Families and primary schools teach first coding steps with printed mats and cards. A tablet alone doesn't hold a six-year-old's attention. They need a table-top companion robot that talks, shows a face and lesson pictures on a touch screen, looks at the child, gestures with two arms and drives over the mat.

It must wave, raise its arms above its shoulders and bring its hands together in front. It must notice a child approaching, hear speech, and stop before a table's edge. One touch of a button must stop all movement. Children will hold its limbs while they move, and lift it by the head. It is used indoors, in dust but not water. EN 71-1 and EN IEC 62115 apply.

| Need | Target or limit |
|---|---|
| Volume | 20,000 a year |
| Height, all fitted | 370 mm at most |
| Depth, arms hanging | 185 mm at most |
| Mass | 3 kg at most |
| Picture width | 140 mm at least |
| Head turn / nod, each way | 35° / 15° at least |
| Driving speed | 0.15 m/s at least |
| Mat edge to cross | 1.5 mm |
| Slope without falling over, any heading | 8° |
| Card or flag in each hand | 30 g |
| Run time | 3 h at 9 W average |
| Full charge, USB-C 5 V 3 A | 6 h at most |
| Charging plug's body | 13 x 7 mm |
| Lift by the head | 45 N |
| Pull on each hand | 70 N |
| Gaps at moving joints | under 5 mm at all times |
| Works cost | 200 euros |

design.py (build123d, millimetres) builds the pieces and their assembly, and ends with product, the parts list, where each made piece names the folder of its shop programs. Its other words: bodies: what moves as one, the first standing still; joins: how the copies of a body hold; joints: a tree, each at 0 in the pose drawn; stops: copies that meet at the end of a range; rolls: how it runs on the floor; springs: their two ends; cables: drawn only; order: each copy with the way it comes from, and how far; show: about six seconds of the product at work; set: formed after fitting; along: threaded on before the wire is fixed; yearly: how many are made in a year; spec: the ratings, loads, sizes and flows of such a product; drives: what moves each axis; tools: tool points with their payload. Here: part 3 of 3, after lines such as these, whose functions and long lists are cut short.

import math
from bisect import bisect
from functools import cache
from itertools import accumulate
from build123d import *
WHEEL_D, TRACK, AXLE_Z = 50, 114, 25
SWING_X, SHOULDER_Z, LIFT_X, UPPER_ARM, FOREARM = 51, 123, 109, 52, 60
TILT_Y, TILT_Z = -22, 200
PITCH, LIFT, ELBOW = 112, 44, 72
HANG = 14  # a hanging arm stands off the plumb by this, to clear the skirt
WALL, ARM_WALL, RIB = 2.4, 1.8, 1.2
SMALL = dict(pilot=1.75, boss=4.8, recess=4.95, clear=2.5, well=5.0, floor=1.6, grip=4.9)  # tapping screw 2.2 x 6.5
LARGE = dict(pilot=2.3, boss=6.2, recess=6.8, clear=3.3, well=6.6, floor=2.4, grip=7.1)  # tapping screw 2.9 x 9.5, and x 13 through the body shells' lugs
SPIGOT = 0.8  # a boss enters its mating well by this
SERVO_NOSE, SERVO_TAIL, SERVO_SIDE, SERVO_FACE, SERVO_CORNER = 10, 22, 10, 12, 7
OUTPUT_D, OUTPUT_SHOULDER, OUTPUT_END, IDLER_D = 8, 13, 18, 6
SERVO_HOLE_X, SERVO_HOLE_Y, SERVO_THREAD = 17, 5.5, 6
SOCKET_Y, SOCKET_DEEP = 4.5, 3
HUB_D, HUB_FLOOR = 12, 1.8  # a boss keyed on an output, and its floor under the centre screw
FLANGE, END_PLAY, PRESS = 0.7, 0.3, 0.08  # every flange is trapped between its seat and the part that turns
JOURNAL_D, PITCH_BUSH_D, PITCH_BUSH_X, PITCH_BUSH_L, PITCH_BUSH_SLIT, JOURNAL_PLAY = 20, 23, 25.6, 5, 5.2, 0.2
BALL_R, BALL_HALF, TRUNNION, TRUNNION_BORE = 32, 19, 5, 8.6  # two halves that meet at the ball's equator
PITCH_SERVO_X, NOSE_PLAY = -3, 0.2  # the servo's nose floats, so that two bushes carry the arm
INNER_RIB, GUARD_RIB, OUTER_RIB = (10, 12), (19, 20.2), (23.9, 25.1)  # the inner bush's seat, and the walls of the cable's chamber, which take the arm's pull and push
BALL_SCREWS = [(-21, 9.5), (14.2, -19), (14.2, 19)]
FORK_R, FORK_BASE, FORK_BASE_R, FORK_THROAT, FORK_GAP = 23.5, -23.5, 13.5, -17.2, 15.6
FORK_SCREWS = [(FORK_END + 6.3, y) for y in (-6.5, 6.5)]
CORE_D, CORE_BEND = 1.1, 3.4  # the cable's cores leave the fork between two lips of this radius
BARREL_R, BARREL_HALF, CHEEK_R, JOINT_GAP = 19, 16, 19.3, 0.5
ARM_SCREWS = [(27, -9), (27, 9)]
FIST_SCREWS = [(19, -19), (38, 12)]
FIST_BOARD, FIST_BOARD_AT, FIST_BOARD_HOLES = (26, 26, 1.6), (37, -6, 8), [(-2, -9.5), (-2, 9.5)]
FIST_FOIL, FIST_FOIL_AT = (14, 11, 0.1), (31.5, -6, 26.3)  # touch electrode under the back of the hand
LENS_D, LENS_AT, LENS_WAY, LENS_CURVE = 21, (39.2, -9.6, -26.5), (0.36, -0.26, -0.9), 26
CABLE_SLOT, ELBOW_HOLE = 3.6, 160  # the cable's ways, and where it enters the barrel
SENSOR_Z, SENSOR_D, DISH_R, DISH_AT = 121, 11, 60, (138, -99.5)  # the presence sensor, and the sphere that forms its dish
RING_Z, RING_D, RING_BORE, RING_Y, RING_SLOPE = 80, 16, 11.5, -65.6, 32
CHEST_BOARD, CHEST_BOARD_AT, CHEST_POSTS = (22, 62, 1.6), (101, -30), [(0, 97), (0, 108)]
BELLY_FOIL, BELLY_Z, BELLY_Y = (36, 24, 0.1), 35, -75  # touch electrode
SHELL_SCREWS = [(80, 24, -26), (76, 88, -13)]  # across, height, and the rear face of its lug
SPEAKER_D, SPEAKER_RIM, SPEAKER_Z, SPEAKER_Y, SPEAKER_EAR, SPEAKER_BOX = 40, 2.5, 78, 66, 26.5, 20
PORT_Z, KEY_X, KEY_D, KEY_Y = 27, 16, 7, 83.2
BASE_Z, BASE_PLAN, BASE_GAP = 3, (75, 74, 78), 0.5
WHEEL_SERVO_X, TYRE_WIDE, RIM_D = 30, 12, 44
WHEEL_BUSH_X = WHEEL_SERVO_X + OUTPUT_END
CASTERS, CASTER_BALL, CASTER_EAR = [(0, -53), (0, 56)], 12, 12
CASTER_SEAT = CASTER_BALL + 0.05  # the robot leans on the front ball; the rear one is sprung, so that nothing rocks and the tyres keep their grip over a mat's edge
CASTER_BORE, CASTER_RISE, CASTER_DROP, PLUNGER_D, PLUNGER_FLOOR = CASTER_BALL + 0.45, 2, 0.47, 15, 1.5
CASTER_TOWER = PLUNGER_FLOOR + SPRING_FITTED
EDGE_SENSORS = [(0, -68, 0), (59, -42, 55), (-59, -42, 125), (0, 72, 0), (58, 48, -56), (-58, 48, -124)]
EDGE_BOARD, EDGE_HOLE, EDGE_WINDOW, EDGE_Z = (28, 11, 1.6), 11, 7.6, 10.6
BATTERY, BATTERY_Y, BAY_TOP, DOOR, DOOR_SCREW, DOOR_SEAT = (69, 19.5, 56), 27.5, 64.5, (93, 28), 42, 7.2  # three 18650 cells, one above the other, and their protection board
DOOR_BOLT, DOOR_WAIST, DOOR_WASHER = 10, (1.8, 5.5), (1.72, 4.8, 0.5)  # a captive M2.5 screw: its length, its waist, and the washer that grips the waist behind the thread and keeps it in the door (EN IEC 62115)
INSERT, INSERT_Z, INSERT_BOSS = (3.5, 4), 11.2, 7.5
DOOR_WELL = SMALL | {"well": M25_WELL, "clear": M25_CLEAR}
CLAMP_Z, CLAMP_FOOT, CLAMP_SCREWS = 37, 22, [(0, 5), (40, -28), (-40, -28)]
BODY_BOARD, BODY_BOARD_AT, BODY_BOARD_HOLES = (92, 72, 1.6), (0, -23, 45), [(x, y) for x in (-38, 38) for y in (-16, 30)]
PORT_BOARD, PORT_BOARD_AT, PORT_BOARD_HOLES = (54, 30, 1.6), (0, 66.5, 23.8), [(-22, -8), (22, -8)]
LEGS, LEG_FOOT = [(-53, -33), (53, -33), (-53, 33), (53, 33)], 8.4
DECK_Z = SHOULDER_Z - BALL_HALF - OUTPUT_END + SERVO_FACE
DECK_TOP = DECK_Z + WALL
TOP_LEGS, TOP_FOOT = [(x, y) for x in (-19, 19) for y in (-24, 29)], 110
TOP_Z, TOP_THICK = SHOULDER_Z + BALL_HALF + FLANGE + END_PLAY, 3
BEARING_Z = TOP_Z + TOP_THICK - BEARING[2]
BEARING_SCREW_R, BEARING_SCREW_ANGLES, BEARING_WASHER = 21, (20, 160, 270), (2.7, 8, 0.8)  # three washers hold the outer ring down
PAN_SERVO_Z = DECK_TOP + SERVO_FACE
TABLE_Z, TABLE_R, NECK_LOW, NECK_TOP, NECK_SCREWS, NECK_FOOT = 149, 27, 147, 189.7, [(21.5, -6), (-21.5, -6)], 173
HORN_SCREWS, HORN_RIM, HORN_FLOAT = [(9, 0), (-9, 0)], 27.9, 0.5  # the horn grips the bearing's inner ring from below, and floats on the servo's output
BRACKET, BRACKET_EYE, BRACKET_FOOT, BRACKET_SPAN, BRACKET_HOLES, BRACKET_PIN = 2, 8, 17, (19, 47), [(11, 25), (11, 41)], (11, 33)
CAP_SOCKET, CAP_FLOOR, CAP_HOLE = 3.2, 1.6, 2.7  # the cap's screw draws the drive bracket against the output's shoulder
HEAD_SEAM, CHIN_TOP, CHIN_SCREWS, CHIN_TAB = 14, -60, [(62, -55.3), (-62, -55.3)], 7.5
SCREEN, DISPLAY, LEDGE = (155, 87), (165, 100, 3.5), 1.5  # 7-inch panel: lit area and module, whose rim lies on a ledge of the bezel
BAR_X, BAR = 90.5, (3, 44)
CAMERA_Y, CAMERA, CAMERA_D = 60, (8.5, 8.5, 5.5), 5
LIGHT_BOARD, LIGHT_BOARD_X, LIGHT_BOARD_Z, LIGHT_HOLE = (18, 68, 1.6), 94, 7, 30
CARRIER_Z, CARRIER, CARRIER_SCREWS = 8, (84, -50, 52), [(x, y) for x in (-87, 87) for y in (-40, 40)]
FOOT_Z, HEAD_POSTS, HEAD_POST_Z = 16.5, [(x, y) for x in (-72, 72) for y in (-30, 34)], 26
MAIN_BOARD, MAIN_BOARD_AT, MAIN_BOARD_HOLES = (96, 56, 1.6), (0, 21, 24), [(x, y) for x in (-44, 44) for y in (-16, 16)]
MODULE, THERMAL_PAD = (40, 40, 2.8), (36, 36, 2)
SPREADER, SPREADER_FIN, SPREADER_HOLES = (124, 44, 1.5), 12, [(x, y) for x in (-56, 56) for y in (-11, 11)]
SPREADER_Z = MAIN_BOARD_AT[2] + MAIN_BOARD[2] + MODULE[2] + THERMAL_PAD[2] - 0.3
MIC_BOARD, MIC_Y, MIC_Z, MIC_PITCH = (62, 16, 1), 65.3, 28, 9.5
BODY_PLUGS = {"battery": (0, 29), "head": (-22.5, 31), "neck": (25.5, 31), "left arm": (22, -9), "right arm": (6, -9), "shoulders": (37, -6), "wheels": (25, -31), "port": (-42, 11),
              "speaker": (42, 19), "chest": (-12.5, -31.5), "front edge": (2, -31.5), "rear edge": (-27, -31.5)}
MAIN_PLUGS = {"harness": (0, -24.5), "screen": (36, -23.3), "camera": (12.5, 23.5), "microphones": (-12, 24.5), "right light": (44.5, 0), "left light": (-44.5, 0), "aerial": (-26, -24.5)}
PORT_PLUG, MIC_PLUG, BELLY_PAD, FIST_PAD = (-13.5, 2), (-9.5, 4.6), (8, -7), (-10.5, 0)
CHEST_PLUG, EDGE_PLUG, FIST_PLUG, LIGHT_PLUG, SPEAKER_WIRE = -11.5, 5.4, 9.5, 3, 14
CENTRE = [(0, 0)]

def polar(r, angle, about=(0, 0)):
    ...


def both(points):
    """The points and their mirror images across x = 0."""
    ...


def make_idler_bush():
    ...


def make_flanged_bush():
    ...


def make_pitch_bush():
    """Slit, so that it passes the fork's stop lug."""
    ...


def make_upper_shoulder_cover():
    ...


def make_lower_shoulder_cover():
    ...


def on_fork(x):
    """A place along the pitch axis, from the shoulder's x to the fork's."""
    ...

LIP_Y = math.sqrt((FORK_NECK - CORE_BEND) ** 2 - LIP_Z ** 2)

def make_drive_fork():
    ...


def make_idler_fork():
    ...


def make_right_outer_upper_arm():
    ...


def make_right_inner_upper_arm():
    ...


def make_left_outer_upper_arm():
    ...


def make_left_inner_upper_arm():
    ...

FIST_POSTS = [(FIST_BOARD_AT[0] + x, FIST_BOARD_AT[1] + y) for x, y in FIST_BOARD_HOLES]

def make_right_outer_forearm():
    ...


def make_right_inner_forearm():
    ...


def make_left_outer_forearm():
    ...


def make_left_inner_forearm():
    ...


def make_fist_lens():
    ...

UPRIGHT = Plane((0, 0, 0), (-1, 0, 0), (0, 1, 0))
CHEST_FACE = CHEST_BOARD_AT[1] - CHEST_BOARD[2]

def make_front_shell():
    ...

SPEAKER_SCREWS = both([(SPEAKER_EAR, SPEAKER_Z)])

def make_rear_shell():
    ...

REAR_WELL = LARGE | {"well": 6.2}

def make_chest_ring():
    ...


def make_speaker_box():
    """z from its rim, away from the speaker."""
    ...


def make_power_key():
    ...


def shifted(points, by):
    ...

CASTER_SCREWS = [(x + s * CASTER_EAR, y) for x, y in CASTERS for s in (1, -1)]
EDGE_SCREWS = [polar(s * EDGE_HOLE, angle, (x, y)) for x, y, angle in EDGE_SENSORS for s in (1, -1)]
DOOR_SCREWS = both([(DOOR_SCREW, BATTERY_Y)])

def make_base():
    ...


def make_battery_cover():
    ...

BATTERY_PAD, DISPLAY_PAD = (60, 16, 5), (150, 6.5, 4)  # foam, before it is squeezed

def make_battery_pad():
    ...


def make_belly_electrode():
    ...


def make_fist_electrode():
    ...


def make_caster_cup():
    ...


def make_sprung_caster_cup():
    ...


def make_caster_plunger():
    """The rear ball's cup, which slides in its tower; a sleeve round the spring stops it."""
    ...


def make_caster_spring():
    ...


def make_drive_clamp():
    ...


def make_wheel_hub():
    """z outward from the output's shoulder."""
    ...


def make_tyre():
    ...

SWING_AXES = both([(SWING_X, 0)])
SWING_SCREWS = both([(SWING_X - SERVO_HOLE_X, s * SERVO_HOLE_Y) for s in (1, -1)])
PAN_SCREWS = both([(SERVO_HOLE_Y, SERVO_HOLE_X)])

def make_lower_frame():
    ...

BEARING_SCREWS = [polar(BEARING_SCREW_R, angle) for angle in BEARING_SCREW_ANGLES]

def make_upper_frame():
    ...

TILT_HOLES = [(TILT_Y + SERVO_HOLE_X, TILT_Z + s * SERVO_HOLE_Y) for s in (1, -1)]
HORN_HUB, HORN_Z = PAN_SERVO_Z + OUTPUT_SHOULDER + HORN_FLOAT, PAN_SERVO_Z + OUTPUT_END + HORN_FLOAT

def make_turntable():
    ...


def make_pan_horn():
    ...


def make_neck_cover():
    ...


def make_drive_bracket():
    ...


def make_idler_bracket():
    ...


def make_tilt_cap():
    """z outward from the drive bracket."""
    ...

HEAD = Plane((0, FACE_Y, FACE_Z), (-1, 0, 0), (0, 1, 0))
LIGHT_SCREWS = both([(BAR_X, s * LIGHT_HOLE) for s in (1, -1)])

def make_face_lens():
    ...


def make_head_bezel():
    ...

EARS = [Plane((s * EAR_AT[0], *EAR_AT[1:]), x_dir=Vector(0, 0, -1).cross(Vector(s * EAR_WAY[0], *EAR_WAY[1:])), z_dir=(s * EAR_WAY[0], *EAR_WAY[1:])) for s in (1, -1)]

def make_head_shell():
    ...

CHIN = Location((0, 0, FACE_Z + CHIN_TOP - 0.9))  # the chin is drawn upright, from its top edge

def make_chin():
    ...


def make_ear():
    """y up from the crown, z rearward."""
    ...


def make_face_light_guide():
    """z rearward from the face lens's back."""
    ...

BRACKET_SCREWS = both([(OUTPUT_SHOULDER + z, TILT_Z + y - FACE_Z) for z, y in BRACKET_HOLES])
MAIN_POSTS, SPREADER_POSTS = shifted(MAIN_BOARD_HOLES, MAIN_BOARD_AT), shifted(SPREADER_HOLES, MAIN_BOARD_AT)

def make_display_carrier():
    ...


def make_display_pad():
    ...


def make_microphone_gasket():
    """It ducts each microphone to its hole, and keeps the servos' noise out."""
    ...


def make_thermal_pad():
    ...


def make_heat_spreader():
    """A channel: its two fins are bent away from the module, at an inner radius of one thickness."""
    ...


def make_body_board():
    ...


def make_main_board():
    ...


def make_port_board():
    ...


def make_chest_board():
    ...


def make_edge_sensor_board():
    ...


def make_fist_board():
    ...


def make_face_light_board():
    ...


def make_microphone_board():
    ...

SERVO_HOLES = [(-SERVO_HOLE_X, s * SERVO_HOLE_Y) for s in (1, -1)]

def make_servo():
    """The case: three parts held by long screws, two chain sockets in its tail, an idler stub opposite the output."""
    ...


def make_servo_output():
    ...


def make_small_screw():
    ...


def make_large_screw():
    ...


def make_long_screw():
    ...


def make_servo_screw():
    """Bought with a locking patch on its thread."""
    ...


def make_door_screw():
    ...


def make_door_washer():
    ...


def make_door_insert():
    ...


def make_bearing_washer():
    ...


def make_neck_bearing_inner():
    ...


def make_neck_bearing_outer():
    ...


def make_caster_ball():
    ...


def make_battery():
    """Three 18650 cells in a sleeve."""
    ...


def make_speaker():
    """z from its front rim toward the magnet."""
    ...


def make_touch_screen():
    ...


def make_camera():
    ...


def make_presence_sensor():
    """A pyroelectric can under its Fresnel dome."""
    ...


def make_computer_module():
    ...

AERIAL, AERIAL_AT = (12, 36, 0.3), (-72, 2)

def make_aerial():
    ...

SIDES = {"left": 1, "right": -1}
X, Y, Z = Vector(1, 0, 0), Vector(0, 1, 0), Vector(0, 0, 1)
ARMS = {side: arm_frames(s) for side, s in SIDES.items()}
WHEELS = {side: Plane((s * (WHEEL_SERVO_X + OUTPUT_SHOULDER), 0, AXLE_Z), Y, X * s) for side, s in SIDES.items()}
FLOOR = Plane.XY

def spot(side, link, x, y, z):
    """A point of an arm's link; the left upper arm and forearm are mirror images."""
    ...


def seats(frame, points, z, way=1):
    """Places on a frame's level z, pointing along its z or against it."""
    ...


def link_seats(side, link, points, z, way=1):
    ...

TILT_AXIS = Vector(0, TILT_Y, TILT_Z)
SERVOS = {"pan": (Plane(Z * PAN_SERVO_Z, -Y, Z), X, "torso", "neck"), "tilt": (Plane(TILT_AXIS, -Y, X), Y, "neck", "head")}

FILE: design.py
for side, arm in ARMS.items():
    ball_at, fork_at, upper_at, fist_at = arm.values()
    SERVOS |= {
        f"{side} swing": (Plane((ball_at.origin.X, 0, DECK_Z - SERVO_FACE), ball_at.x_dir, Z), ball_at.x_dir, "torso", f"{side} shoulder"),
        f"{side} pitch": (Plane(spot(side, "shoulder", PITCH_SERVO_X, 0, 0), -ball_at.y_dir, ball_at.x_dir), fork_at.z_dir, f"{side} shoulder", f"{side} fork"),
        f"{side} lift": (Plane(fork_at.origin, -upper_at.x_dir, fork_at.z_dir), fork_at.x_dir, f"{side} upper arm", f"{side} fork"),
        f"{side} elbow": (Plane(fist_at.origin, -fist_at.x_dir, fist_at.z_dir), upper_at.x_dir, f"{side} forearm", f"{side} upper arm")}
WHEEL_SERVOS = {side: wheel.offset(-OUTPUT_SHOULDER) for side, wheel in WHEELS.items()}

# Copies of one piece by use: the body that carries them, and their places
WELL_SMALL, WELL_LARGE = SPIGOT + SMALL["floor"], LARGE["floor"]
SPEAKER_AT, TILT_CAP = Plane((0, SPEAKER_Y, SPEAKER_Z), X, -Y), Plane(TILT_AXIS + X * (OUTPUT_SHOULDER + BRACKET), Y, X)
EDGE_BOARDS = [Plane((x, y, EDGE_Z + EDGE_BOARD[2]), (*polar(1, angle), 0), -Z) for x, y, angle in EDGE_SENSORS]
PLUNGER_AT = Vector(*CASTERS[1], CASTER_SEAT)
SMALL_SCREWS = {
    "casters": ("torso", seats(FLOOR, CASTER_SCREWS, CASTER_SEAT + SMALL["floor"])),
    "edge sensors": ("torso", seats(FLOOR, EDGE_SCREWS, EDGE_Z + EDGE_BOARD[2])),
    "port board": ("torso", seats(FLOOR, shifted(PORT_BOARD_HOLES, PORT_BOARD_AT), PORT_BOARD_AT[2] + PORT_BOARD[2])),
    "body board": ("torso", seats(FLOOR, shifted(BODY_BOARD_HOLES, BODY_BOARD_AT), BODY_BOARD_AT[2] + BODY_BOARD[2])),
    "neck bearing": ("torso", seats(FLOOR, BEARING_SCREWS, TOP_Z + TOP_THICK + BEARING_WASHER[2])),
    "pan horn": ("neck", seats(FLOOR, HORN_SCREWS, HORN_Z, -1)),
    "chest board": ("torso", seats(UPRIGHT, CHEST_POSTS, CHEST_BOARD_AT[1])),
    "speaker box": ("torso", seats(UPRIGHT, SPEAKER_SCREWS, SPEAKER_Y - SPEAKER_RIM - SMALL["floor"], -1)),
    "neck cover": ("neck", seats(FLOOR, NECK_SCREWS, NECK_FOOT + SMALL["floor"])),
    "face lights": ("head", seats(HEAD, LIGHT_SCREWS, LIGHT_BOARD_Z + LIGHT_BOARD[2])),
    "chin": ("head", seats(HEAD, CHIN_SCREWS, CHIN_TAB + SMALL["floor"] + 0.04)),
    "main board": ("head", seats(HEAD, MAIN_POSTS, MAIN_BOARD_AT[2] + MAIN_BOARD[2])),
    "spreader": ("head", seats(HEAD, SPREADER_POSTS, SPREADER_Z + SPREADER[2]))}
LARGE_SCREWS = {
    "clamp": ("torso", seats(FLOOR, CLAMP_SCREWS, CLAMP_FOOT + WELL_LARGE)),
    "lower frame": ("torso", seats(FLOOR, LEGS, LEG_FOOT - WELL_LARGE, -1)),
    "upper frame": ("torso", seats(FLOOR, TOP_LEGS, TOP_FOOT + WELL_LARGE)),
    "carrier": ("head", seats(HEAD, CARRIER_SCREWS, CARRIER_Z + WALL)),
    "brackets": ("head", seats(HEAD, BRACKET_SCREWS, FOOT_Z + BRACKET)),
    "head shell": ("head", seats(HEAD, HEAD_POSTS, HEAD_POST_Z + WELL_LARGE))}
LONG_SCREWS = {"shells": ("torso", [at for x, z, lug in SHELL_SCREWS for at in seats(UPRIGHT, both([(x, z)]), lug + REAR_WELL["floor"])])}
SERVO_SCREWS = {
    "swing servos": ("torso", seats(FLOOR, SWING_SCREWS, DECK_TOP)),
    "pan servo": ("torso", seats(FLOOR, PAN_SCREWS, DECK_Z, -1)),
    "tilt cap": ("head", [TILT_CAP.offset(CAP_SOCKET + CAP_FLOOR)])}
IDLER_BUSHES = {"tilt": ("head", [Plane(TILT_AXIS - X * OUTPUT_SHOULDER, Y, -X)])}
SWING_BUSHES = {"lower": ("torso", seats(FLOOR, SWING_AXES, SHOULDER_Z - BALL_HALF - FLANGE - END_PLAY, -1)), "upper": ("torso", seats(FLOOR, SWING_AXES, TOP_Z))}
for side, s in SIDES.items():
    SMALL_SCREWS |= {
        f"{side} fork": (f"{side} fork", link_seats(side, "fork", FORK_SCREWS, SMALL["floor"])),
        f"{side} upper arm": (f"{side} upper arm", link_seats(side, "upper arm", ARM_SCREWS, WELL_SMALL)),
        f"{side} forearm": (f"{side} forearm", link_seats(side, "forearm", FIST_SCREWS, WELL_SMALL)),
        f"{side} fist board": (f"{side} forearm", link_seats(side, "forearm", FIST_POSTS, FIST_BOARD_AT[2] - FIST_BOARD[2], -1))}
    LARGE_SCREWS |= {f"{side} shoulder": (f"{side} shoulder", link_seats(side, "shoulder", BALL_SCREWS, SPIGOT + WELL_LARGE))}
    SERVO_SCREWS |= {
        f"{side} wheel": (f"{side} wheel", seats(WHEELS[side], CENTRE, OUTPUT_END - OUTPUT_SHOULDER + HUB_FLOOR)),
        f"{side} shoulder": (f"{side} shoulder", link_seats(side, "shoulder", CENTRE, HUB_FLOOR - BALL_HALF)),
        f"{side} lift": (f"{side} fork", link_seats(side, "fork", CENTRE, OUTPUT_END + HUB_FLOOR)),
        f"{side} elbow": (f"{side} upper arm", link_seats(side, "forearm", CENTRE, OUTPUT_END + HUB_FLOOR)),
        f"{side} tilt": ("neck", [Plane((s * (SERVO_FACE + WALL), y, z), Y, X * s) for y, z in TILT_HOLES])}
    IDLER_BUSHES |= {f"{side} lift": (f"{side} fork", link_seats(side, "fork", CENTRE, -OUTPUT_SHOULDER, -1)),
                     f"{side} elbow": (f"{side} upper arm", link_seats(side, "forearm", CENTRE, -OUTPUT_SHOULDER, -1))}
    SWING_BUSHES |= {f"{side} wheel": ("torso", [Plane((s * WHEEL_BUSH_X, 0, AXLE_Z), Y, -X * s)]),
                     f"{side} pitch": (f"{side} shoulder", [Plane(spot(side, "shoulder", INNER_RIB[0] - 0.1, 0, 0), Y, X * s)])}
TABLES = {"Small screw": SMALL_SCREWS, "Large screw": LARGE_SCREWS, "Long screw": LONG_SCREWS, "Servo screw": SERVO_SCREWS, "Idler bush": IDLER_BUSHES, "Flanged bush": SWING_BUSHES}


def places(table):
    return [at.location for _, group in table.values() for at in group]


def named(piece, use):
    """The names of a piece's copies in one use."""
    uses = [key for key, (_, group) in TABLES[piece].items() for _ in group]
    return [f"{piece}-{k + 1}" for k, key in enumerate(uses) if key == use]


def servo(joint):
    k = list(SERVOS).index(joint) + 1
    return [f"Joint servo-{k}", f"Joint servo output-{k}"]


def lens_at(side):
    centre = spot(side, "forearm", *LENS_AT)
    return Plane(centre, z_dir=spot(side, "forearm", *(Vector(LENS_AT) + Vector(LENS_WAY))) - centre)


if __name__ == "__main__":
    small_screw, large_screw, long_screw, servo_screw = make_small_screw(), make_large_screw(), make_long_screw(), make_servo_screw()
    idler_bush, flanged_bush = make_idler_bush(), make_flanged_bush()
    case, output, hub, tyre, caster, edge_board = make_servo(), make_servo_output(), make_wheel_hub(), make_tyre(), make_caster_ball(), make_edge_sensor_board()
    upper_cover, lower_cover, pitch_bush, drive_fork, idler_fork = make_upper_shoulder_cover(), make_lower_shoulder_cover(), make_pitch_bush(), make_drive_fork(), make_idler_fork()
    fist_lens, fist_board, ear, guide, light_board, display_pad = make_fist_lens(), make_fist_board(), make_ear(), make_face_light_guide(), make_face_light_board(), make_display_pad()
    fist_electrode, bearing_washer, door_screw, door_washer, door_insert = make_fist_electrode(), make_bearing_washer(), make_door_screw(), make_door_washer(), make_door_insert()
    in_head, left, right = HEAD.location, ARMS["left"], ARMS["right"]
    assembly = Compound(children=[
        make_base(),  # Base
        *[at.location * case for at in WHEEL_SERVOS.values()],  # Wheel servo
        *[at.location * output for at in WHEEL_SERVOS.values()],  # Wheel servo output
        *[at.location * hub for at in WHEELS.values()],  # Wheel hub
        *[at.location * tyre for at in WHEELS.values()],  # Tyre
        make_drive_clamp(),  # Drive clamp
        *[Pos(x, y, CASTER_BALL / 2) * caster for x, y in CASTERS],  # Caster ball
        Pos(*CASTERS[0], CASTER_SEAT) * make_caster_cup(),  # Caster cup
        Pos(PLUNGER_AT) * make_sprung_caster_cup(),  # Sprung caster cup
        Pos(PLUNGER_AT) * make_caster_plunger(),  # Caster plunger
        Pos(PLUNGER_AT + Z * PLUNGER_FLOOR) * make_caster_spring(),  # Caster spring
        *[at.location * edge_board for at in EDGE_BOARDS],  # Edge sensor board
        Pos(BODY_BOARD_AT) * make_body_board(),  # Body board
        Pos(PORT_BOARD_AT) * make_port_board(),  # Port board
        Pos(0, BATTERY_Y, BAY_TOP - BATTERY[2] / 2) * make_battery(),  # Battery
        Pos(0, BATTERY_Y, BASE_Z + 2) * make_battery_pad(),  # Battery pad
        Pos(0, BATTERY_Y, BASE_Z) * make_battery_cover(),  # Battery cover
        *[at.location * door_insert for at in seats(FLOOR, DOOR_SCREWS, INSERT_Z, -1)],  # Door insert
        *[at.location * door_screw for at in seats(FLOOR, DOOR_SCREWS, DOOR_SEAT - DOOR_WELL["floor"], -1)],  # Door screw
        *[at.location * door_washer for at in seats(FLOOR, DOOR_SCREWS, DOOR_SEAT - DOOR_WELL["floor"] + DOOR_WAIST[1] - DOOR_WASHER[2])],  # Door washer
        make_lower_frame(),  # Lower frame
        make_upper_frame(),  # Upper frame
        UPRIGHT.location * make_front_shell(),  # Front shell
        UPRIGHT.location * make_rear_shell(),  # Rear shell
        UPRIGHT.location * Pos(0, RING_Z, RING_Y) * make_chest_ring(),  # Chest ring
        Plane((0, CHEST_BOARD_AT[1], CHEST_BOARD_AT[0]), X, -Y).location * make_chest_board(),  # Chest board
        UPRIGHT.location * Pos(0, BELLY_Z, BELLY_Y) * make_belly_electrode(),  # Belly electrode
        Plane((0, CHEST_FACE, SENSOR_Z), X, -Y).location * make_presence_sensor(),  # Presence sensor
        SPEAKER_AT.location * make_speaker(),  # Speaker
        SPEAKER_AT.offset(SPEAKER_RIM).location * make_speaker_box(),  # Speaker box
        Plane((KEY_X, KEY_Y, PORT_Z), X, Y).location * make_power_key(),  # Power key
        *[at.location * case for at, *_ in SERVOS.values()],  # Joint servo
        *[Plane(at.origin, key, at.z_dir).location * output for at, key, *_ in SERVOS.values()],  # Joint servo output
        *[arm["shoulder"].location * lower_cover for arm in ARMS.values()],  # Lower shoulder cover
        *[arm["shoulder"].location * upper_cover for arm in ARMS.values()],  # Upper shoulder cover
        *[Plane(spot(side, "shoulder", PITCH_BUSH_X, 0, 0), arm["fork"].z_dir, arm["fork"].x_dir).location * pitch_bush for side, arm in ARMS.items()],  # Pitch bush
        *[arm["fork"].location * drive_fork for arm in ARMS.values()],  # Drive fork
        *[arm["fork"].location * idler_fork for arm in ARMS.values()],  # Idler fork
        left["upper arm"].location * make_left_outer_upper_arm(),  # Left outer upper arm
        left["upper arm"].location * make_left_inner_upper_arm(),  # Left inner upper arm
        right["upper arm"].location * make_right_outer_upper_arm(),  # Right outer upper arm
        right["upper arm"].location * make_right_inner_upper_arm(),  # Right inner upper arm
        left["forearm"].location * make_left_outer_forearm(),  # Left outer forearm
        left["forearm"].location * make_left_inner_forearm(),  # Left inner forearm
        right["forearm"].location * make_right_outer_forearm(),  # Right outer forearm
        right["forearm"].location * make_right_inner_forearm(),  # Right inner forearm
        *[lens_at(side).location * fist_lens for side in SIDES],  # Fist lens
        *[link_seats(side, "forearm", [FIST_BOARD_AT[:2]], FIST_BOARD_AT[2], -1)[0].location * fist_board for side in SIDES],  # Fist board
        *[link_seats(side, "forearm", [FIST_FOIL_AT[:2]], FIST_FOIL_AT[2], -1)[0].location * fist_electrode for side in SIDES],  # Fist electrode
        Pos(0, 0, BEARING_Z) * make_neck_bearing_outer(),  # Neck bearing outer ring
        Pos(0, 0, BEARING_Z) * make_neck_bearing_inner(),  # Neck bearing inner ring
        *[at.location * bearing_washer for at in seats(FLOOR, BEARING_SCREWS, TOP_Z + TOP_THICK)],  # Bearing washer
        make_turntable(),  # Turntable
        make_pan_horn(),  # Pan horn
        make_neck_cover(),  # Neck cover
        Plane(TILT_AXIS + X * OUTPUT_SHOULDER, Y, X).location * make_drive_bracket(),  # Drive bracket
        Plane(TILT_AXIS - X * OUTPUT_SHOULDER, Y, X).location * make_idler_bracket(),  # Idler bracket
        TILT_CAP.location * make_tilt_cap(),  # Tilt cap
        in_head * make_face_lens(),  # Face lens
        in_head * make_head_bezel(),  # Head bezel
        in_head * make_head_shell(),  # Head shell
        CHIN * make_chin(),  # Chin
        *[in_head * at.location * Rot(90, 0, 0) * ear for at in EARS],  # Ear
        in_head * make_touch_screen(),  # Touch screen
        *[in_head * Pos(0, s * (DISPLAY[1] - DISPLAY_PAD[1]) / 2, CARRIER_Z - DISPLAY_PAD[2]) * display_pad for s in (-1, 1)],  # Display pad
        in_head * Pos(0, CAMERA_Y, WALL) * make_camera(),  # Camera

        *[in_head * Pos(s * BAR_X, 0, 0) * guide for s in (1, -1)],  # Face light guide
        *[in_head * Plane((s * LIGHT_BOARD_X, 0, LIGHT_BOARD_Z + LIGHT_BOARD[2]), X * s, -Z).location * light_board for s in (1, -1)],  # Face light board
        in_head * make_display_carrier(),  # Display carrier
        in_head * Pos(MAIN_BOARD_AT) * make_main_board(),  # Main board
        in_head * Pos(MAIN_BOARD_AT) * Pos(0, 0, MAIN_BOARD[2]) * make_computer_module(),  # Computer module
        in_head * Pos(MAIN_BOARD_AT) * Pos(0, 0, MAIN_BOARD[2] + MODULE[2]) * make_thermal_pad(),  # Thermal pad
        in_head * Pos(*MAIN_BOARD_AT[:2], SPREADER_Z) * make_heat_spreader(),  # Heat spreader
        in_head * Plane((0, MIC_Y + MIC_BOARD[2], MIC_Z), X, -Y).location * make_microphone_board(),  # Microphone board
        in_head * Plane((0, MIC_Y + MIC_BOARD[2], MIC_Z), X, Y).location * make_microphone_gasket(),  # Microphone gasket
        in_head * Pos(*AERIAL_AT, CARRIER_Z + WALL) * make_aerial(),  # Aerial
        *[at * idler_bush for at in places(IDLER_BUSHES)],  # Idler bush
        *[at * flanged_bush for at in places(SWING_BUSHES)],  # Flanged bush
        *[at * small_screw for at in places(SMALL_SCREWS)],  # Small screw
        *[at * large_screw for at in places(LARGE_SCREWS)],  # Large screw
        *[at * long_screw for at in places(LONG_SCREWS)],  # Long screw
        *[at * servo_screw for at in places(SERVO_SCREWS)],  # Servo screw
    ])


# ======== The product
WHITE, BLACK, GREY, NATURAL, TEAL = "#f7f5f2 plastic", "#38322e plastic", "#3c3e42 plastic", "#e6e2d6 plastic", "#62c2bd plastic"
NUMBER = {"left": 1, "right": 2}


def made(material, finish, *names):
    return {name: {"folder": name.lower().replace(" ", "_"), "material": material, "finish": finish} for name in names}


def bought(what, grams, finish, **more):
    return {"bought": what, "grams": grams, "finish": finish, **more}


def tapped(x, y, mouth, end):
    return {"male": False, "d": 2.5, "pitch": 0.45, "from": [x, y, mouth], "to": [x, y, end]}


def servo_unit(name, what):
    case_threads = [tapped(x, y, s * SERVO_FACE, s * (SERVO_FACE - SERVO_THREAD)) for x, y in SERVO_HOLES for s in (1, -1)]
    return {name: bought(what, 32, "black plastic", material="PA6-GF30", threads=case_threads),
            f"{name} output": bought(what, 4, "steel", material="steel C45", threads=[tapped(0, 0, OUTPUT_END, OUTPUT_END - SERVO_THREAD)])}


def arm_shells(side, link):
    return [f"{side.title()} {half} {link}-1" for half in ("outer", "inner")]


def of(side, *pieces):
    return [f"{piece}-{NUMBER[side]}" for piece in pieces]


def ones(*pieces):
    return [f"{piece}-1" for piece in pieces]


def pairs(*pieces):
    return [f"{piece}-{k}" for piece in pieces for k in (1, 2)]


bodies = {"torso": ones("Base"), "neck": ones("Turntable", "Pan horn", "Neck cover", "Neck bearing inner ring"), "plunger": ones("Caster plunger"),
          "head": ones("Drive bracket", "Idler bracket", "Tilt cap", "Face lens", "Head bezel", "Head shell", "Chin", "Touch screen", "Camera", "Display carrier", "Main board", "Computer module",
                       "Thermal pad", "Heat spreader", "Microphone board", "Microphone gasket", "Aerial") + pairs("Ear", "Display pad", "Face light guide", "Face light board")}
for side in SIDES:
    bodies |= {f"{side} wheel": of(side, "Wheel hub", "Tyre", "Wheel servo output"), f"{side} shoulder": of(side, "Lower shoulder cover", "Upper shoulder cover", "Pitch bush"),
               f"{side} fork": of(side, "Drive fork", "Idler fork"), f"{side} upper arm": arm_shells(side, "upper arm"),
               f"{side} forearm": arm_shells(side, "forearm") + of(side, "Fist lens", "Fist board", "Fist electrode")}
bodies |= {f"caster {k + 1}": [f"Caster ball-{k + 1}"] for k in range(len(CASTERS))}
for joint, (_, _, *carriers) in SERVOS.items():
    for body, copy in zip(carriers, servo(joint)):
        bodies[body].append(copy)
for piece, table in TABLES.items():
    for use, (body, _) in table.items():
        bodies[body] += named(piece, use)


def hinge(name, on, moves, at, axis, limits=None):
    return {"name": name, "type": "hinge", "on": on, "moves": moves, "at": at, "axis": axis} | ({"range": limits} if limits else {})


joints = [hinge("pan", "torso", "neck", Z * BEARING_Z, Z, [-40, 40]), hinge("tilt", "neck", "head", TILT_AXIS, X, [-20, 20])]
for side, s in SIDES.items():
    ball_at, fork_at, upper_at, fist_at = ARMS[side].values()
    joints += [hinge(f"{side} swing", "torso", f"{side} shoulder", ball_at.origin, -Z * s, [-5, 85]),
               hinge(f"{side} pitch", f"{side} shoulder", f"{side} fork", spot(side, "shoulder", PITCH_BUSH_X, 0, 0), -X, [-70 - PITCH, 200 - PITCH]),
               hinge(f"{side} lift", f"{side} fork", f"{side} upper arm", fork_at.origin, fork_at.z_dir * s, [HANG - 3 - LIFT, HANG + 100 - LIFT]),
               hinge(f"{side} elbow", f"{side} upper arm", f"{side} forearm", fist_at.origin, -fist_at.z_dir * s, [-ELBOW, 80 - ELBOW]),
               hinge(f"{side} wheel", "torso", f"{side} wheel", WHEELS[side].origin, X)]
joints += [{"name": "plunger", "type": "slide", "on": "torso", "moves": "plunger", "at": PLUNGER_AT, "axis": Z, "range": [-CASTER_DROP, CASTER_RISE], "lifted": True}]
joints += [hinge(f"caster {k + 1}", on, f"caster {k + 1}", [*CASTERS[k], CASTER_BALL / 2], X) for k, on in enumerate(("torso", "plunger"))]  # the balls roll any way
drives = [{"joint": joint, "by": servo(joint), "rated": 0.2, "peak": 0.6, "speed": 200} for joint in SERVOS]  # rated at a third of stall
drives += [{"joint": f"{side} wheel", "by": of(side, "Wheel servo", "Wheel servo output"), "rated": 0.1, "peak": 0.3, "speed": 460} for side in SIDES]

# "glue" is adhesive tape or backing, on the fist lenses solvent cement, and on the thermal pad its own tack; the door's inserts are pressed in hot; each slit pitch bush is clamped between its shoulder's covers
joins = [[*ones("Face lens", "Head bezel"), "glue"], [*ones("Aerial", "Display carrier"), "glue"],
         [*ones("Computer module", "Main board"), "solder"], [*ones("Presence sensor", "Chest board"), "solder"], [*ones("Chest ring", "Chest board"), "stake"],
         [*ones("Belly electrode", "Front shell"), "glue"], [*ones("Thermal pad", "Computer module"), "glue"], [*ones("Battery pad", "Battery cover"), "glue"],
         [*ones("Microphone gasket", "Microphone board"), "glue"], [*ones("Neck bearing outer ring", "Upper frame"), "press"], [*ones("Neck bearing inner ring", "Turntable"), "press"],
         [*named("Idler bush", "tilt"), "Idler bracket-1", "press"]]
joins += [[copy, f"{frame.title()} frame-1", "press"] for frame in ("lower", "upper") for copy in named("Flanged bush", frame)]
for side in SIDES:
    joins += [[*of(side, "Tyre", "Wheel hub"), "overmould"], [*of(side, "Ear"), "Head shell-1", "snap"], [*of(side, "Display pad"), "Display carrier-1", "glue"],
              [*of(side, "Door insert"), "Base-1", "press"], [*of(side, "Door washer", "Door screw"), "press"], [*of(side, "Fist electrode"), arm_shells(side, "forearm")[0], "glue"],
              [*of(side, "Fist lens"), arm_shells(side, "forearm")[1], "glue"], [*named("Idler bush", f"{side} lift"), *of(side, "Idler fork"), "press"],
              [*named("Idler bush", f"{side} elbow"), arm_shells(side, "upper arm")[1], "press"]]


def put(copies, way=None, travel=60):
    return {"put": copies} | ({"from": way, "travel": travel} if way else {})


def fit(piece, use, travel=40):
    """Screws and bushes go in along their own axis."""
    way = TABLES[piece][use][1][0].z_dir
    return put(named(piece, use), way if "screw" in piece else -way, travel)


def group(name, *steps):
    return {"group": name, "steps": list(steps)}


def drive_steps(side):
    out = X * SIDES[side]
    return [group(f"{side} tyred wheel", put(of(side, "Wheel hub")), {"put": of(side, "Tyre"), "in_place": "poured"}),  # injected round its hub
            group(f"{side} drive", put([f"@{side} tyred wheel"]), fit("Flanged bush", f"{side} wheel") | {"from": -out}, put(of(side, "Wheel servo", "Wheel servo output"), -out), fit("Servo screw", f"{side} wheel")),
            put([f"@{side} drive"], Z, 90)]


def arm_steps(side):
    """From the fist to the pitch servo."""
    _, fork_at, _, fist_at = ARMS[side].values()
    (fist_out, fist_in), (arm_out, arm_in), out, front = arm_shells(side, "forearm"), arm_shells(side, "upper arm"), fist_at.z_dir, fork_at.z_dir
    return [group(f"{side} palm", put([fist_in]), {"put": of(side, "Fist lens"), "path": [lens_at(side).z_dir * -4.2, out * 40]}),
            group(f"{side} fist", put([fist_out]), put(of(side, "Fist electrode"), -out), put(of(side, "Fist board"), -out), fit("Small screw", f"{side} fist board"), put(servo(f"{side} elbow"), -out),
                  put([f"@{side} palm"], -out), fit("Small screw", f"{side} forearm")),
            group(f"{side} inner shell", put([arm_in]), fit("Idler bush", f"{side} elbow")),
            group(f"{side} idler cheek", put(of(side, "Idler fork")), fit("Idler bush", f"{side} lift")),
            group(f"{side} arm", put([arm_out]), put([f"@{side} fist"], -out, 80), put(servo(f"{side} lift"), -out), put([f"@{side} inner shell"], -out), fit("Small screw", f"{side} upper arm"),
                  fit("Servo screw", f"{side} elbow"), put([f"@{side} idler cheek"], -front), put(of(side, "Drive fork"), front), fit("Servo screw", f"{side} lift"),
                  put(of(side, "Pitch bush"), -fork_at.x_dir), fit("Flanged bush", f"{side} pitch"), put(servo(f"{side} pitch"), -fork_at.x_dir), fit("Small screw", f"{side} fork")),
            put([f"@{side} arm"], Z, 120), put(of(side, "Upper shoulder cover"), Z, 100), fit("Large screw", f"{side} shoulder", 100)]


order = [
    put(ones("Base")), put(pairs("Door insert"), -Z, 30), put(pairs("Caster ball"), Z, 80), put(ones("Caster plunger"), Z, 80), put(ones("Caster spring"), Z, 80),
    put(ones("Caster cup", "Sprung caster cup"), Z, 80), fit("Small screw", "casters", 80),
    put([f"Edge sensor board-{k + 1}" for k in range(len(EDGE_SENSORS))], Z, 80), fit("Small screw", "edge sensors", 80), put(ones("Port board"), Z), fit("Small screw", "port board", 60),
    *drive_steps("left"), *drive_steps("right"), put(ones("Drive clamp"), Z), fit("Large screw", "clamp", 60), put(ones("Body board"), Z), fit("Small screw", "body board"),
    group("top deck", put(ones("Upper frame")), fit("Flanged bush", "upper", 60), put(ones("Neck bearing outer ring", "Neck bearing inner ring"), Z),
          put([f"Bearing washer-{k + 1}" for k in range(len(BEARING_SCREWS))], Z), fit("Small screw", "neck bearing"),
          put(ones("Turntable"), Z), put(ones("Pan horn"), -Z), fit("Small screw", "pan horn")),  # on the bench, where the inner ring is backed for the turntable
    group("frame", put(ones("Lower frame")), fit("Flanged bush", "lower"), put(servo("left swing") + servo("right swing"), -Z, 110), fit("Servo screw", "swing servos"),
          put(servo("pan"), Z), put(pairs("Lower shoulder cover"), Z), fit("Servo screw", "left shoulder"), fit("Servo screw", "right shoulder"), *arm_steps("left"), *arm_steps("right"),
          put(["@top deck"], Z, 110), fit("Large screw", "upper frame", 110), fit("Servo screw", "pan servo", 110)),
    put(["@frame"], Z, 90), fit("Large screw", "lower frame"), put(ones("Neck cover"), Z, 70), fit("Small screw", "neck cover", 70),
    group("chest board", put(ones("Chest board")), put(ones("Presence sensor"), -Y)),
    group("chest", put(ones("Front shell")), put(ones("Belly electrode"), Y), put(["@chest board"], Y), fit("Small screw", "chest board", 60), put(ones("Chest ring"), -Y)),
    group("back", put(ones("Rear shell")), put(ones("Power key"), -Y, 120), put(ones("Speaker"), -Y, 110), put(ones("Speaker box"), -Y, 110), fit("Small screw", "speaker box", 110)),
    put(["@chest"], -Y, 110), put(["@back"], Y, 140), fit("Long screw", "shells", 130),
    group("idler bracket", put(ones("Idler bracket")), fit("Idler bush", "tilt")),
    group("yoke", put(servo("tilt")), put(ones("Drive bracket"), X, 30), put(ones("Tilt cap"), X, 30), fit("Servo screw", "tilt cap"), put(["@idler bracket"], -X, 30)),
    group("computer", put(ones("Main board")), put(ones("Computer module"), Y)),
    group("carrier", put(ones("Display carrier")), put(pairs("Display pad"), -Y), put(ones("Aerial"), Y), put(ones("Microphone board"), Y), put(ones("Microphone gasket"), Z),
          put(["@computer"], Y), fit("Small screw", "main board")),
    group("face", put(ones("Head bezel")), put(ones("Face lens"), -Y), put(ones("Touch screen"), Y), put(ones("Camera") + pairs("Face light guide"), Y), put(pairs("Face light board"), Y),
          fit("Small screw", "face lights"), put(["@carrier"], Y), fit("Large screw", "carrier", 60),  # the flat cables are plugged now, at the main board's edges
          put(ones("Thermal pad"), Y), put(ones("Heat spreader"), Y), fit("Small screw", "spreader"),
          put(ones("Chin"), Y), fit("Small screw", "chin", 60), put(["@yoke"], Y), fit("Large screw", "brackets", 60)),
    put(["@face"], -Y, 110), fit("Servo screw", "left tilt", 110), fit("Servo screw", "right tilt", 110),
    put(ones("Head shell"), Y, 130), fit("Large screw", "head shell", 110), *[put([f"Ear-{k + 1}"], (HEAD.location * at.location).z_axis.direction, 30) for k, at in enumerate(EARS)],
    put(ones("Battery"), -Z, 80),
    group("door", put(ones("Battery cover")), put(ones("Battery pad"), Z), put(pairs("Door screw"), -Z, 30), put(pairs("Door washer"), Z, 30)), put(["@door"], -Z)]


def run(body, frame, *stops):
    """A stretch of cable on one body: points, directions and, where it matters, the way that the cores lie side by side, in a frame of that body."""
    return [[body, frame.from_local_coords(at), *[(frame.from_local_coords(way) - frame.origin).normalized() for way in ways]] for at, *ways in stops]


def flipped(stops, x=1, y=1, z=1):
    return [[(x * u, y * v, z * w) for u, v, w in stop] for stop in stops]


def arm_run(side, link, *stops):
    return run(f"{side} {link}", ARMS[side][link], *flipped(stops, y=-1 if side == "left" and "arm" in link else 1))


def fixed(*stops):
    return run("torso", FLOOR, *stops)


def in_the_head(*stops):
    return run("head", HEAD, *stops)


def plug(name, way=Z, shift=0):
    """Where a cable leaves its plug on the body board."""
    return Vector(BODY_BOARD_AT) + Vector(*BODY_PLUGS[name], BODY_BOARD[2] + 3) + X * shift, way


def main_plug(name, way):
    return Vector(MAIN_BOARD_AT) + Vector(*MAIN_PLUGS[name], MAIN_BOARD[2] + 1.2), way


RED, RETURN, DATA = "red rubber", "black rubber", "white rubber"
POWER, CHAIN, SIGNAL, PAIR, FLAT = (1.3, RED, RETURN, DATA), (CORE_D, RED, RETURN, DATA), (0.8, RED, RETURN, DATA), (1, RED, RETURN), "#b9752a plastic"


def cable(kind, across, *stretches):
    """kind: the cores' diameter and colours. They lie side by side, along across at the first plug, and twist only where a stop says so."""
    d, *colours = kind
    stops, sides = [stop for stretch in stretches for stop in stretch], [across]
    for (_, _, last, *_), (_, _, way, *given) in zip(stops, stops[1:]):
        carried = sides[-1] - (last + way) * sides[-1].dot(way) / (1 + last.dot(way))
        sides.append(given[0] * math.copysign(1, given[0].dot(carried)) if given else carried)
    return [{"d": d, "finish": colour, "through": [[body, at + side * d * (k - (len(colours) - 1) / 2), way] for (body, at, way, *_), side in zip(stops, sides)]} for k, colour in enumerate(colours)]


PLUGGED = SERVO_TAIL - SOCKET_DEEP + 0.5  # a plug's seat, from its servo's axis
SWING_Z, CHAMBER = DECK_Z - SERVO_FACE, (GUARD_RIB[1] + OUTER_RIB[0]) / 2
# The pitch joint's slack lies folded in its chamber, and wraps round the fork's neck at either end of the range; the lift's lies in the fork and the upper arm
PITCH_BIGHT = [((17.5, 23.5, 0), (0.8, -0.6, 0), Z), ((21.3, 19.9, -1), (0.4, -0.85, -0.55), Z), ((CHAMBER, 15.4, -3.4), -Y, X), ((CHAMBER, 12.2, 0), (0, 0.2, 1), X),
               ((CHAMBER, 14.8, 5.2), Z, X), ((CHAMBER, 11.7, 8.4), -Y, X), ((CHAMBER, 8.6, 4.8), -Z, X), ((CHAMBER, 7.8, -0.6), (0, -1, -1), X)]
LIFT_WAVE = [((0.3, 3.5, -12.4), X), ((10.3, -4.4, -12.6), X), ((20.6, 5.2, -13.9), (1, 0, -0.3)), ((29.8, -1.1, -12.8), (1, 0, 0.5)), ((32.1, 0, -3.2), (0, 0.1, 1))]


def arm_cables(side):
    """One chain: down the shoulder's trunnion to the pitch, lift and elbow servos, then the fist board and its foil."""
    s, window, out, (x, y, z) = SIDES[side], on_fork(CHAMBER), ARMS[side]["forearm"].z_dir, FIST_BOARD_AT
    to_the_back = [((20, -10, 69), (0, 1, 0.15)), ((21, 14, 73), (0.1, 1, 0.3)), ((27, 34, 82), (0.5, 1, 0.4)), ((33, 46, 100), Z), ((41, 34, 138), (0.3, -0.6, 1)), ((SWING_X, 7, 151.5), -Y, X)]
    return [
        *cable(POWER, X, fixed(plug(f"{side} arm"), *flipped(to_the_back, s)),
               arm_run(side, "shoulder", ((0, 0, BALL_HALF + 2), -Z, X), ((-1.5, 8, 13), Y), ((PITCH_SERVO_X, 20.5, 12.7), Y), ((PITCH_SERVO_X, 24.7, 8.6), -Z), ((PITCH_SERVO_X, PLUGGED, SOCKET_Y), -Y))),
        *cable(CHAIN, Z, arm_run(side, "shoulder", ((PITCH_SERVO_X, PLUGGED, -SOCKET_Y), Y), ((2, 27.6, -3), (1, 0.3, 0.2), Z), ((10.5, 27.2, -0.6), (1, -0.35, 0.1), Z), *flipped(PITCH_BIGHT, z=s)),
               arm_run(side, "fork", ((window, LIP_Y, 0), -Y, X), ((window + 6, -4, 0), X), ((FORK_THROAT - 2, 0, 0), X, Y)),
               arm_run(side, "upper arm", ((-7, 0, -11.6), X, Y), *LIFT_WAVE, ((PLUGGED, 0, SOCKET_Y), -X))),
        *cable(CHAIN, out, arm_run(side, "upper arm", ((PLUGGED, 0, -SOCKET_Y), X), ((31, -5.5, -3), (0.3, -1, 0)), ((34.5, -13.5, -1), (0.7, -0.6, 0.1))),
               arm_run(side, "forearm", ((*polar(BARREL_R - 1, ELBOW_HOLE), 0), (*polar(-1, ELBOW_HOLE - 35), 0)), ((-11, -6.5, 0), (0.5, -1, 0)), ((0, -11.2, 0), X), ((22, -11.4, 0), X),
                       ((30.5, -3.5, 0), Y), ((PLUGGED, SOCKET_Y, 0), -X))),
        *cable(SIGNAL, ARMS[side]["forearm"].y_dir, arm_run(side, "forearm", ((PLUGGED, -SOCKET_Y, 0), X), ((38, -5.5, -6), X), ((x + FIST_PLUG, y, z - 4), Z))),
        *cable((0.8, DATA), out, arm_run(side, "forearm", ((*FIST_FOIL_AT[:2], FIST_FOIL_AT[2] - FIST_FOIL[2]), -Z), ((x + FIST_PAD[0], y, z), -Z)))]


def edge_cables():
    """Three sensors share a plug. The front ones come up before the body board, the rear ones pass beside the battery and over the board."""
    front_corner, rear_corner = [((57, -50, 34), (-0.5, -0.6, 1)), ((38, -63, 52), (-1, -0.1, 0.4))], [((54, 47, 36), (-0.7, 0, 1)), ((43, 32, 52), (-0.2, -1, 0.5))]
    over = lambda x: [((x, -22, 60), -Y), ((x + 5, -47, 59), (0.3, -1, 0))]
    ways = [[((4, -68, 40), Z), ((2, -61, 57), Y)], [*front_corner, ((12, -60, 59), (-1, 0.4, 0))], [*flipped(front_corner, -1), ((-8, -60, 59), (1, 0.4, 0))],
            [((-4, 72, 20), -X), ((-32, 66, 20), (-1, -0.6, 0.2)), ((-42, 44, 42), (0, -1, 1)), ((-39, 18, 57), (0.3, -1, 0.2)), *over(-32.5)],
            [*rear_corner, ((33, -4, 62), (-0.5, -1, 0)), ((12, -18, 63), -X), ((-16, -27, 62), (-0.6, -1, 0)), ((-23, -47, 59), -Y)],
            [*flipped(rear_corner, -1), ((-36, 5, 61), (0.1, -1, 0)), *over(-35.5)]]
    return [core for k, (board_at, way) in enumerate(zip(EDGE_BOARDS, ways))
            for core in cable(SIGNAL, board_at.y_dir, fixed((board_at.from_local_coords((EDGE_PLUG, 0, -2)), Z), *way, plug(f"{('front', 'rear')[k // 3]} edge", -Z, (0, 3.75, -3.75)[k % 3])))]


# Rails: VPACK 3.6 V, 20 A from the battery through its protection board and two pairs of VH contacts; twelve stalled servos and the head take 16 A.
#   VSERVO 3.6 V, 13.3 A from VPACK through a 20 A fuse and a MOSFET with a soft start. The stop: a touch of the power key clears a latch that holds the MOSFET on, whatever the controller does.
#   VSYS 3.6 V, 3 A from the port board's charger: from the pack, or from USB-C, 5 V 3 A, which then runs the robot and charges the pack with what is left, 2 A at most (five hours).
#   VLOGIC 3.8 V, 2.5 A from VSYS by a buck-boost converter; VHEAD, 1.9 A, is switched from it. 3V3, 0.6 A from a regulator on the body board, and another on the main board,
#   which also makes the camera's 2.8, 1.8 and 1.2 V and the backlight's 9.6 V, 0.18 A.
# Motors and encoders: each servo has its driver and magnetic encoder inside and draws 1.1 A at stall. Five three-core chains (supply, ground, data) share one bus, each behind a
#   self-resetting fuse: left arm and right arm (pitch, lift, elbow, then the fist's light and touch board; 3.35 A on a 10 A VH plug), shoulders (both swings), neck (pan, tilt)
#   and wheels (2.2 A each on a 3 A XH plug). There are no brakes and no fan.
# Sensors: six table-edge boards (on VSERVO, behind a 0.35 A fuse of their own), the chest board (presence, ring light, belly electrode), the port board (power key) and the speaker
#   each have a cable to the body board. The head harness carries VHEAD, a serial link and sound; screen, camera, microphones, face lights and aerial plug into the main board.
cables = [
    *cable((2, RED, DATA, RETURN), X, fixed(((0, BATTERY_Y, BAY_TOP), Z), ((7, 14, 79), (0.4, -1, 0)), ((11, -9, 77), -Y), ((0, -21, 75), -X), ((-11, -9, 74), Y),
                                            ((-4, 3, 69), (0.7, 0.6, -0.8)), (*plug("battery", -Z), X))),  # 80 mm of slack: the pack comes out before it is unplugged
    *cable(POWER, X, fixed((Vector(PORT_BOARD_AT) + Vector(*PORT_PLUG, PORT_BOARD[2] + 3), Z), ((-32, 55, 54), (-1, -0.7, 0.7)), ((-42.5, 24, 66), -Y), ((-42, -2, 65), (0, -1, -0.3)), plug("port", -Z))),
    # The speaker's and the chest board's leads have 100 mm to spare: each is plugged while its shell stands clear of the frame
    *cable(PAIR, X, fixed(((SPEAKER_WIRE, SPEAKER_Y - 7, SPEAKER_Z), -Y), ((SPEAKER_WIRE, 41, SPEAKER_Z), -Y), ((27, 28, 74), X), ((42, 46, 66), (0.4, 1, -0.3)), ((58, 57, 60), X),
                          ((69, 41, 60), -Y), ((67, 15, 60), -Y), ((52, -2, 62), (-1, -0.3, 0)), plug("speaker", -Z))),
    *cable(SIGNAL, X, fixed(((0, CHEST_BOARD_AT[1] + 2, CHEST_BOARD_AT[0] + CHEST_PLUG), Y), ((-8, -20, 85), (-1, 0, -0.3)), ((-34, -32, 80), (-0.6, -1, -0.2)), ((-50, -48, 72), (-1, -0.4, -0.4)),
                            ((-56, -54, 63), (0, -0.6, -1)), ((-44, -61, 59), (1, -0.2, 0.3)), ((-22, -57, 66), X), plug("chest", -Z))),
    *cable((1, DATA), X, fixed(((0, BELLY_Y + BELLY_FOIL[2], BELLY_Z), Y), ((12, -66, 52), (0.2, 0.3, 1)), ((12, -48, 82), (0, 1, 1)), ((BELLY_PAD[0], CHEST_FACE, CHEST_BOARD_AT[0] + BELLY_PAD[1]), Y))),
    *edge_cables(),
    *cable(CHAIN, X, fixed(plug("wheels"), ((26, -61, 59), -Y), ((28, -67, 45), -Z), ((WHEEL_SERVO_X, -48, 30), Y), ((WHEEL_SERVO_X, -PLUGGED, AXLE_Z + SOCKET_Y), Y, Z))),
    *cable(CHAIN, Z, fixed(((WHEEL_SERVO_X, -PLUGGED, AXLE_Z - SOCKET_Y), -Y), ((16, -35, 21), -X), ((-16, -35, 21), -X), ((-WHEEL_SERVO_X, -PLUGGED, AXLE_Z - SOCKET_Y), Y))),
    *cable(CHAIN, X, fixed(plug("shoulders"), ((27, -17, 72), (-0.6, 0.6, 0.6)), ((20, -6, 82), (0, 0.3, 1)), ((SWING_X - PLUGGED, -SOCKET_Y, SWING_Z), X, Y))),
    *cable(CHAIN, Y, fixed(((SWING_X - PLUGGED, SOCKET_Y, SWING_Z), -X), ((0, 9, SWING_Z + 2), -X), ((PLUGGED - SWING_X, SOCKET_Y, SWING_Z), -X))),
    *arm_cables("left"), *arm_cables("right"),
    *cable(CHAIN, X, fixed(plug("neck"), ((14, 20, 82), (-0.6, 0.6, 1)), ((SOCKET_Y, 28, 101), Z, X), ((SOCKET_Y, PLUGGED, PAN_SERVO_Z), -Y))),
    *cable(CHAIN, X, fixed(((-SOCKET_Y, PLUGGED, PAN_SERVO_Z), Y), ((-6, 31, 121), Z)),
           run("neck", FLOOR, ((-2.3, 9.3, 133.8), (0, -0.6, 0.8), X), ((-2.5, 5.5, 146), Z), ((-2, 9, TILT_Z - 5), Z), ((0, TILT_Y + PLUGGED, TILT_Z + SOCKET_Y), -Y))),
    *cable(POWER, X, fixed(plug("head"), ((-12, 20, 82), (0.6, 0.6, 1)), ((-1, 27.3, 99), Z, X), ((1, 30, 117), Z)),
           run("neck", FLOOR, ((2.2, 9.3, 133.8), (0, -0.6, 0.8), X), ((3, 5, 147), Z), ((5, 14, TILT_Z - 11), Z), ((5, 14, TILT_Z + 7), Z)),
           in_the_head(((3, -21, 70), Y), ((1, -10, 59), -Z), ((0, -17, 40), (0, -0.3, -1)), main_plug("harness", Y))),
    *cable((0.3, FLAT), X, in_the_head(*[((MAIN_PLUGS["screen"][0], y, z), way) for y, z, way in ((-20, LEDGE + DISPLAY[2], (0, -1, 0.2)), (-33, 14, Z), (-20, 26.8, Y))], main_plug("screen", Y))),
    *cable((0.3, FLAT), Z, in_the_head(((CAMERA[0] / 2, 57, 6.6), X), *[((MAIN_PLUGS["camera"][0], 56, z), Z) for z in (11, 21)], main_plug("camera", -Y))),
    *cable(CHAIN, X, in_the_head(((MIC_PLUG[0], MIC_Y - 2, MIC_Z + MIC_PLUG[1]), -Y), main_plug("microphones", -Y))),
    *[core for side, s in (("right", 1), ("left", -1)) for core in cable(CHAIN, Z, in_the_head(
        ((s * (LIGHT_BOARD_X + LIGHT_PLUG), 0, LIGHT_BOARD_Z + 4), Z), ((s * 78, 12, 25), (-s, 0.6, 0.2)), ((s * 56, 21, 27), -X * s), main_plug(f"{side} light", -X * s)))],
    *cable((1, RETURN), Z, in_the_head(((*AERIAL_AT, CARRIER_Z + WALL + AERIAL[2]), Z), ((-61, -7, 24), (1, -0.5, 0.4)), ((-42, -10, 27), X), main_plug("aerial", (1, 0.6, 0))))]

product = {
    "name": "Kebbi Air, coding companion robot for children",
    "yearly": 20000,
    "pieces": {
        **made("PC-ABS", WHITE, "Front shell", "Rear shell", "Head bezel", "Head shell", "Neck cover", "Upper shoulder cover", "Lower shoulder cover",
               *[shell[:-2] for side in SIDES for link in ("upper arm", "forearm") for shell in arm_shells(side, link)]),
        **made("PA6-GF30", WHITE, "Drive fork", "Idler fork"), **made("PC-ABS", BLACK, "Chin", "Display carrier"), **made("PC", BLACK, "Face lens"), **made("PC", TEAL, "Fist lens"), **made("PC", "#7fc4dc plastic", "Face light guide"),
        "Chest ring": made("PC", TEAL, "Chest ring")["Chest ring"] | {"set": True},
        **made("ABS", "#d9d9d6 plastic", "Base", "Battery cover", "Wheel hub"), **made("ABS", GREY, "Speaker box"), **made("TPE", "#55585c rubber", "Tyre"),
        **made("PA6-GF30", NATURAL, "Lower frame", "Upper frame", "Drive clamp", "Turntable", "Pan horn"),
        **made("acetal (POM)", NATURAL, "Idler bush", "Flanged bush", "Pitch bush", "Caster cup", "Sprung caster cup", "Caster plunger"),
        # the thermal pad's silicone is ceramic-filled, and the lenses', ring's and guides' PC diffuses light
        **made("silicone", "#4fa6dc rubber", "Ear"), **made("silicone", "#c9ccd0 rubber", "Power key", "Thermal pad"), **made("foam", "black foam", "Battery pad", "Display pad", "Microphone gasket"),
        **made("steel DC01", "zinc steel", "Drive bracket", "Idler bracket"), **made("aluminium 5052-H32", "aluminium", "Heat spreader"), **made("copper", "copper", "Belly electrode", "Fist electrode"),
        **made("sintered steel", "blackened steel", "Tilt cap"), **made("stainless steel 304", "steel", "Caster spring"),
        **made("FR4", "green plastic", "Body board", "Main board", "Port board", "Chest board", "Edge sensor board", "Fist board", "Face light board", "Microphone board"),
        **servo_unit("Joint servo", "bus servo 3.7 V, 0.6 N m stall, 250:1 metal gears, slip clutch, magnetic encoder, suppressed motor"),
        **servo_unit("Wheel servo", "continuous bus servo 3.7 V, 0.3 N m stall, 110:1 metal gears, magnetic encoder, suppressed motor"),
        "Battery": bought("lithium-ion battery pack 3.6 V 9 Ah, three 18650 cells, with 20 A protection board and thermistor", 160, "#2f6fb5 plastic"),
        "Touch screen": bought("7-inch LCD 1024 x 600 with touch layer, cover glass and bias supply on its flat cable", 190, "#2c2825 plastic", material="glass"),
        "Camera": bought("camera module 5 MP with flat cable", 1, "#181818 plastic"),
        "Computer module": bought("system on module 40 x 40, 3 GB, 32 GB, Wi-Fi, shielded, 3.8 V 3 W", 11, "steel"),
        "Aerial": bought("self-adhesive Wi-Fi antenna with coaxial lead", 1, "black plastic"),
        "Speaker": bought("speaker 40 mm, 4 ohm 3 W", 42, "blackened steel"),
        "Presence sensor": bought("passive infrared sensor 3.3 V with Fresnel lens", 2, "#e9e6df plastic"),
        "Neck bearing outer ring": {"bought": "BEARING 6805"}, "Neck bearing inner ring": {"bought": "BEARING 6805"}, "Caster ball": {"bought": f"BALL {CASTER_BALL}"},
        "Small screw": {"bought": "TAPPING 2.2x6.5"}, "Large screw": {"bought": "TAPPING 2.9x9.5"}, "Long screw": {"bought": "TAPPING 2.9x13"},
        "Servo screw": {"bought": "ISO7045 M2.5x6"}, "Door insert": {"bought": f"INSERT M2.5x{INSERT[1]}"}, "Bearing washer": bought("wide washer DIN 9021 for M2.5", 0.3, "zinc steel"),
        "Door screw": bought("captive pan head screw M2.5 x 10, waisted", 0.4, "zinc steel",
                             threads=[{"male": True, "d": 2.5, "pitch": 0.45, "from": [0, 0, -DOOR_BOLT], "to": [0, 0, -DOOR_WAIST[1]]}]),
        "Door washer": bought("nylon retaining washer for an M2.5 captive screw", 0.01, NATURAL, material="PA6", flexible=True)},
    "bodies": bodies,
    "joins": joins,
    "joints": joints,
    "stops": [{"joint": "plunger", "at": -CASTER_DROP, "between": ["Caster ball-2", "Base-1"]}, {"joint": "plunger", "at": CASTER_RISE, "between": ones("Caster plunger", "Sprung caster cup")}],
    "springs": [{"copy": "Caster spring-1", "from": ["plunger", PLUNGER_AT + Z * PLUNGER_FLOOR], "to": ["torso", PLUNGER_AT + Z * CASTER_TOWER]}],
    "drives": drives,
    "tools": [{"on": arm_shells(side, "forearm")[0], "at": spot(side, "forearm", FOREARM - 1, -6, 1), "payload_kg": 0.03} for side in SIDES],  # a card or a flag
    "rolls": {"along": -Y, "wheels": [[f"{side} wheel", *of(side, "Tyre")] for side in SIDES] + [[f"caster {k}", f"Caster ball-{k}"] for k in (1, 2)]},
    "cables": cables,
    "order": order,
    "show": [
        {"move": {"roll": 120, "left lift": 45, "right lift": 45, "left elbow": -65, "right elbow": -65}, "seconds": 1.2},
        {"light": True, "seconds": 0.3},
        {"move": {"pan": 35, "tilt": -12, "left pitch": 25, "left elbow": 0, "right pitch": -70, "right lift": -5}, "seconds": 1.1},
        {"move": {"pan": -35, "right pitch": 25, "right lift": 45, "right elbow": 0, "left pitch": -70, "left lift": -5, "left elbow": -65}, "seconds": 1.3},
        {"move": {"pan": 0, "tilt": 12, "left pitch": -15, "right pitch": -15, "left lift": 20, "right lift": 20, "left swing": 60, "right swing": 60, "left elbow": -55, "right elbow": -55}, "seconds": 1.2},
        {"move": {"roll": 0, **{joint: 0 for joint in SERVOS}}, "seconds": 1.2}],
    "spec": {"grams": 2500, "size": [None, 166, None], "volts": 3.6, "watts": 9, "run_hours": 3, "use": "toy",
             "loads": [{"on": "Head shell-1", "newtons": 45, "way": Z},  # lifted briskly by the head, and the toy standard's pull on each fist
                       *[{"on": arm_shells(side, "forearm")[0], "newtons": 70, "way": X * s} for side, s in SIDES.items()]]},
}
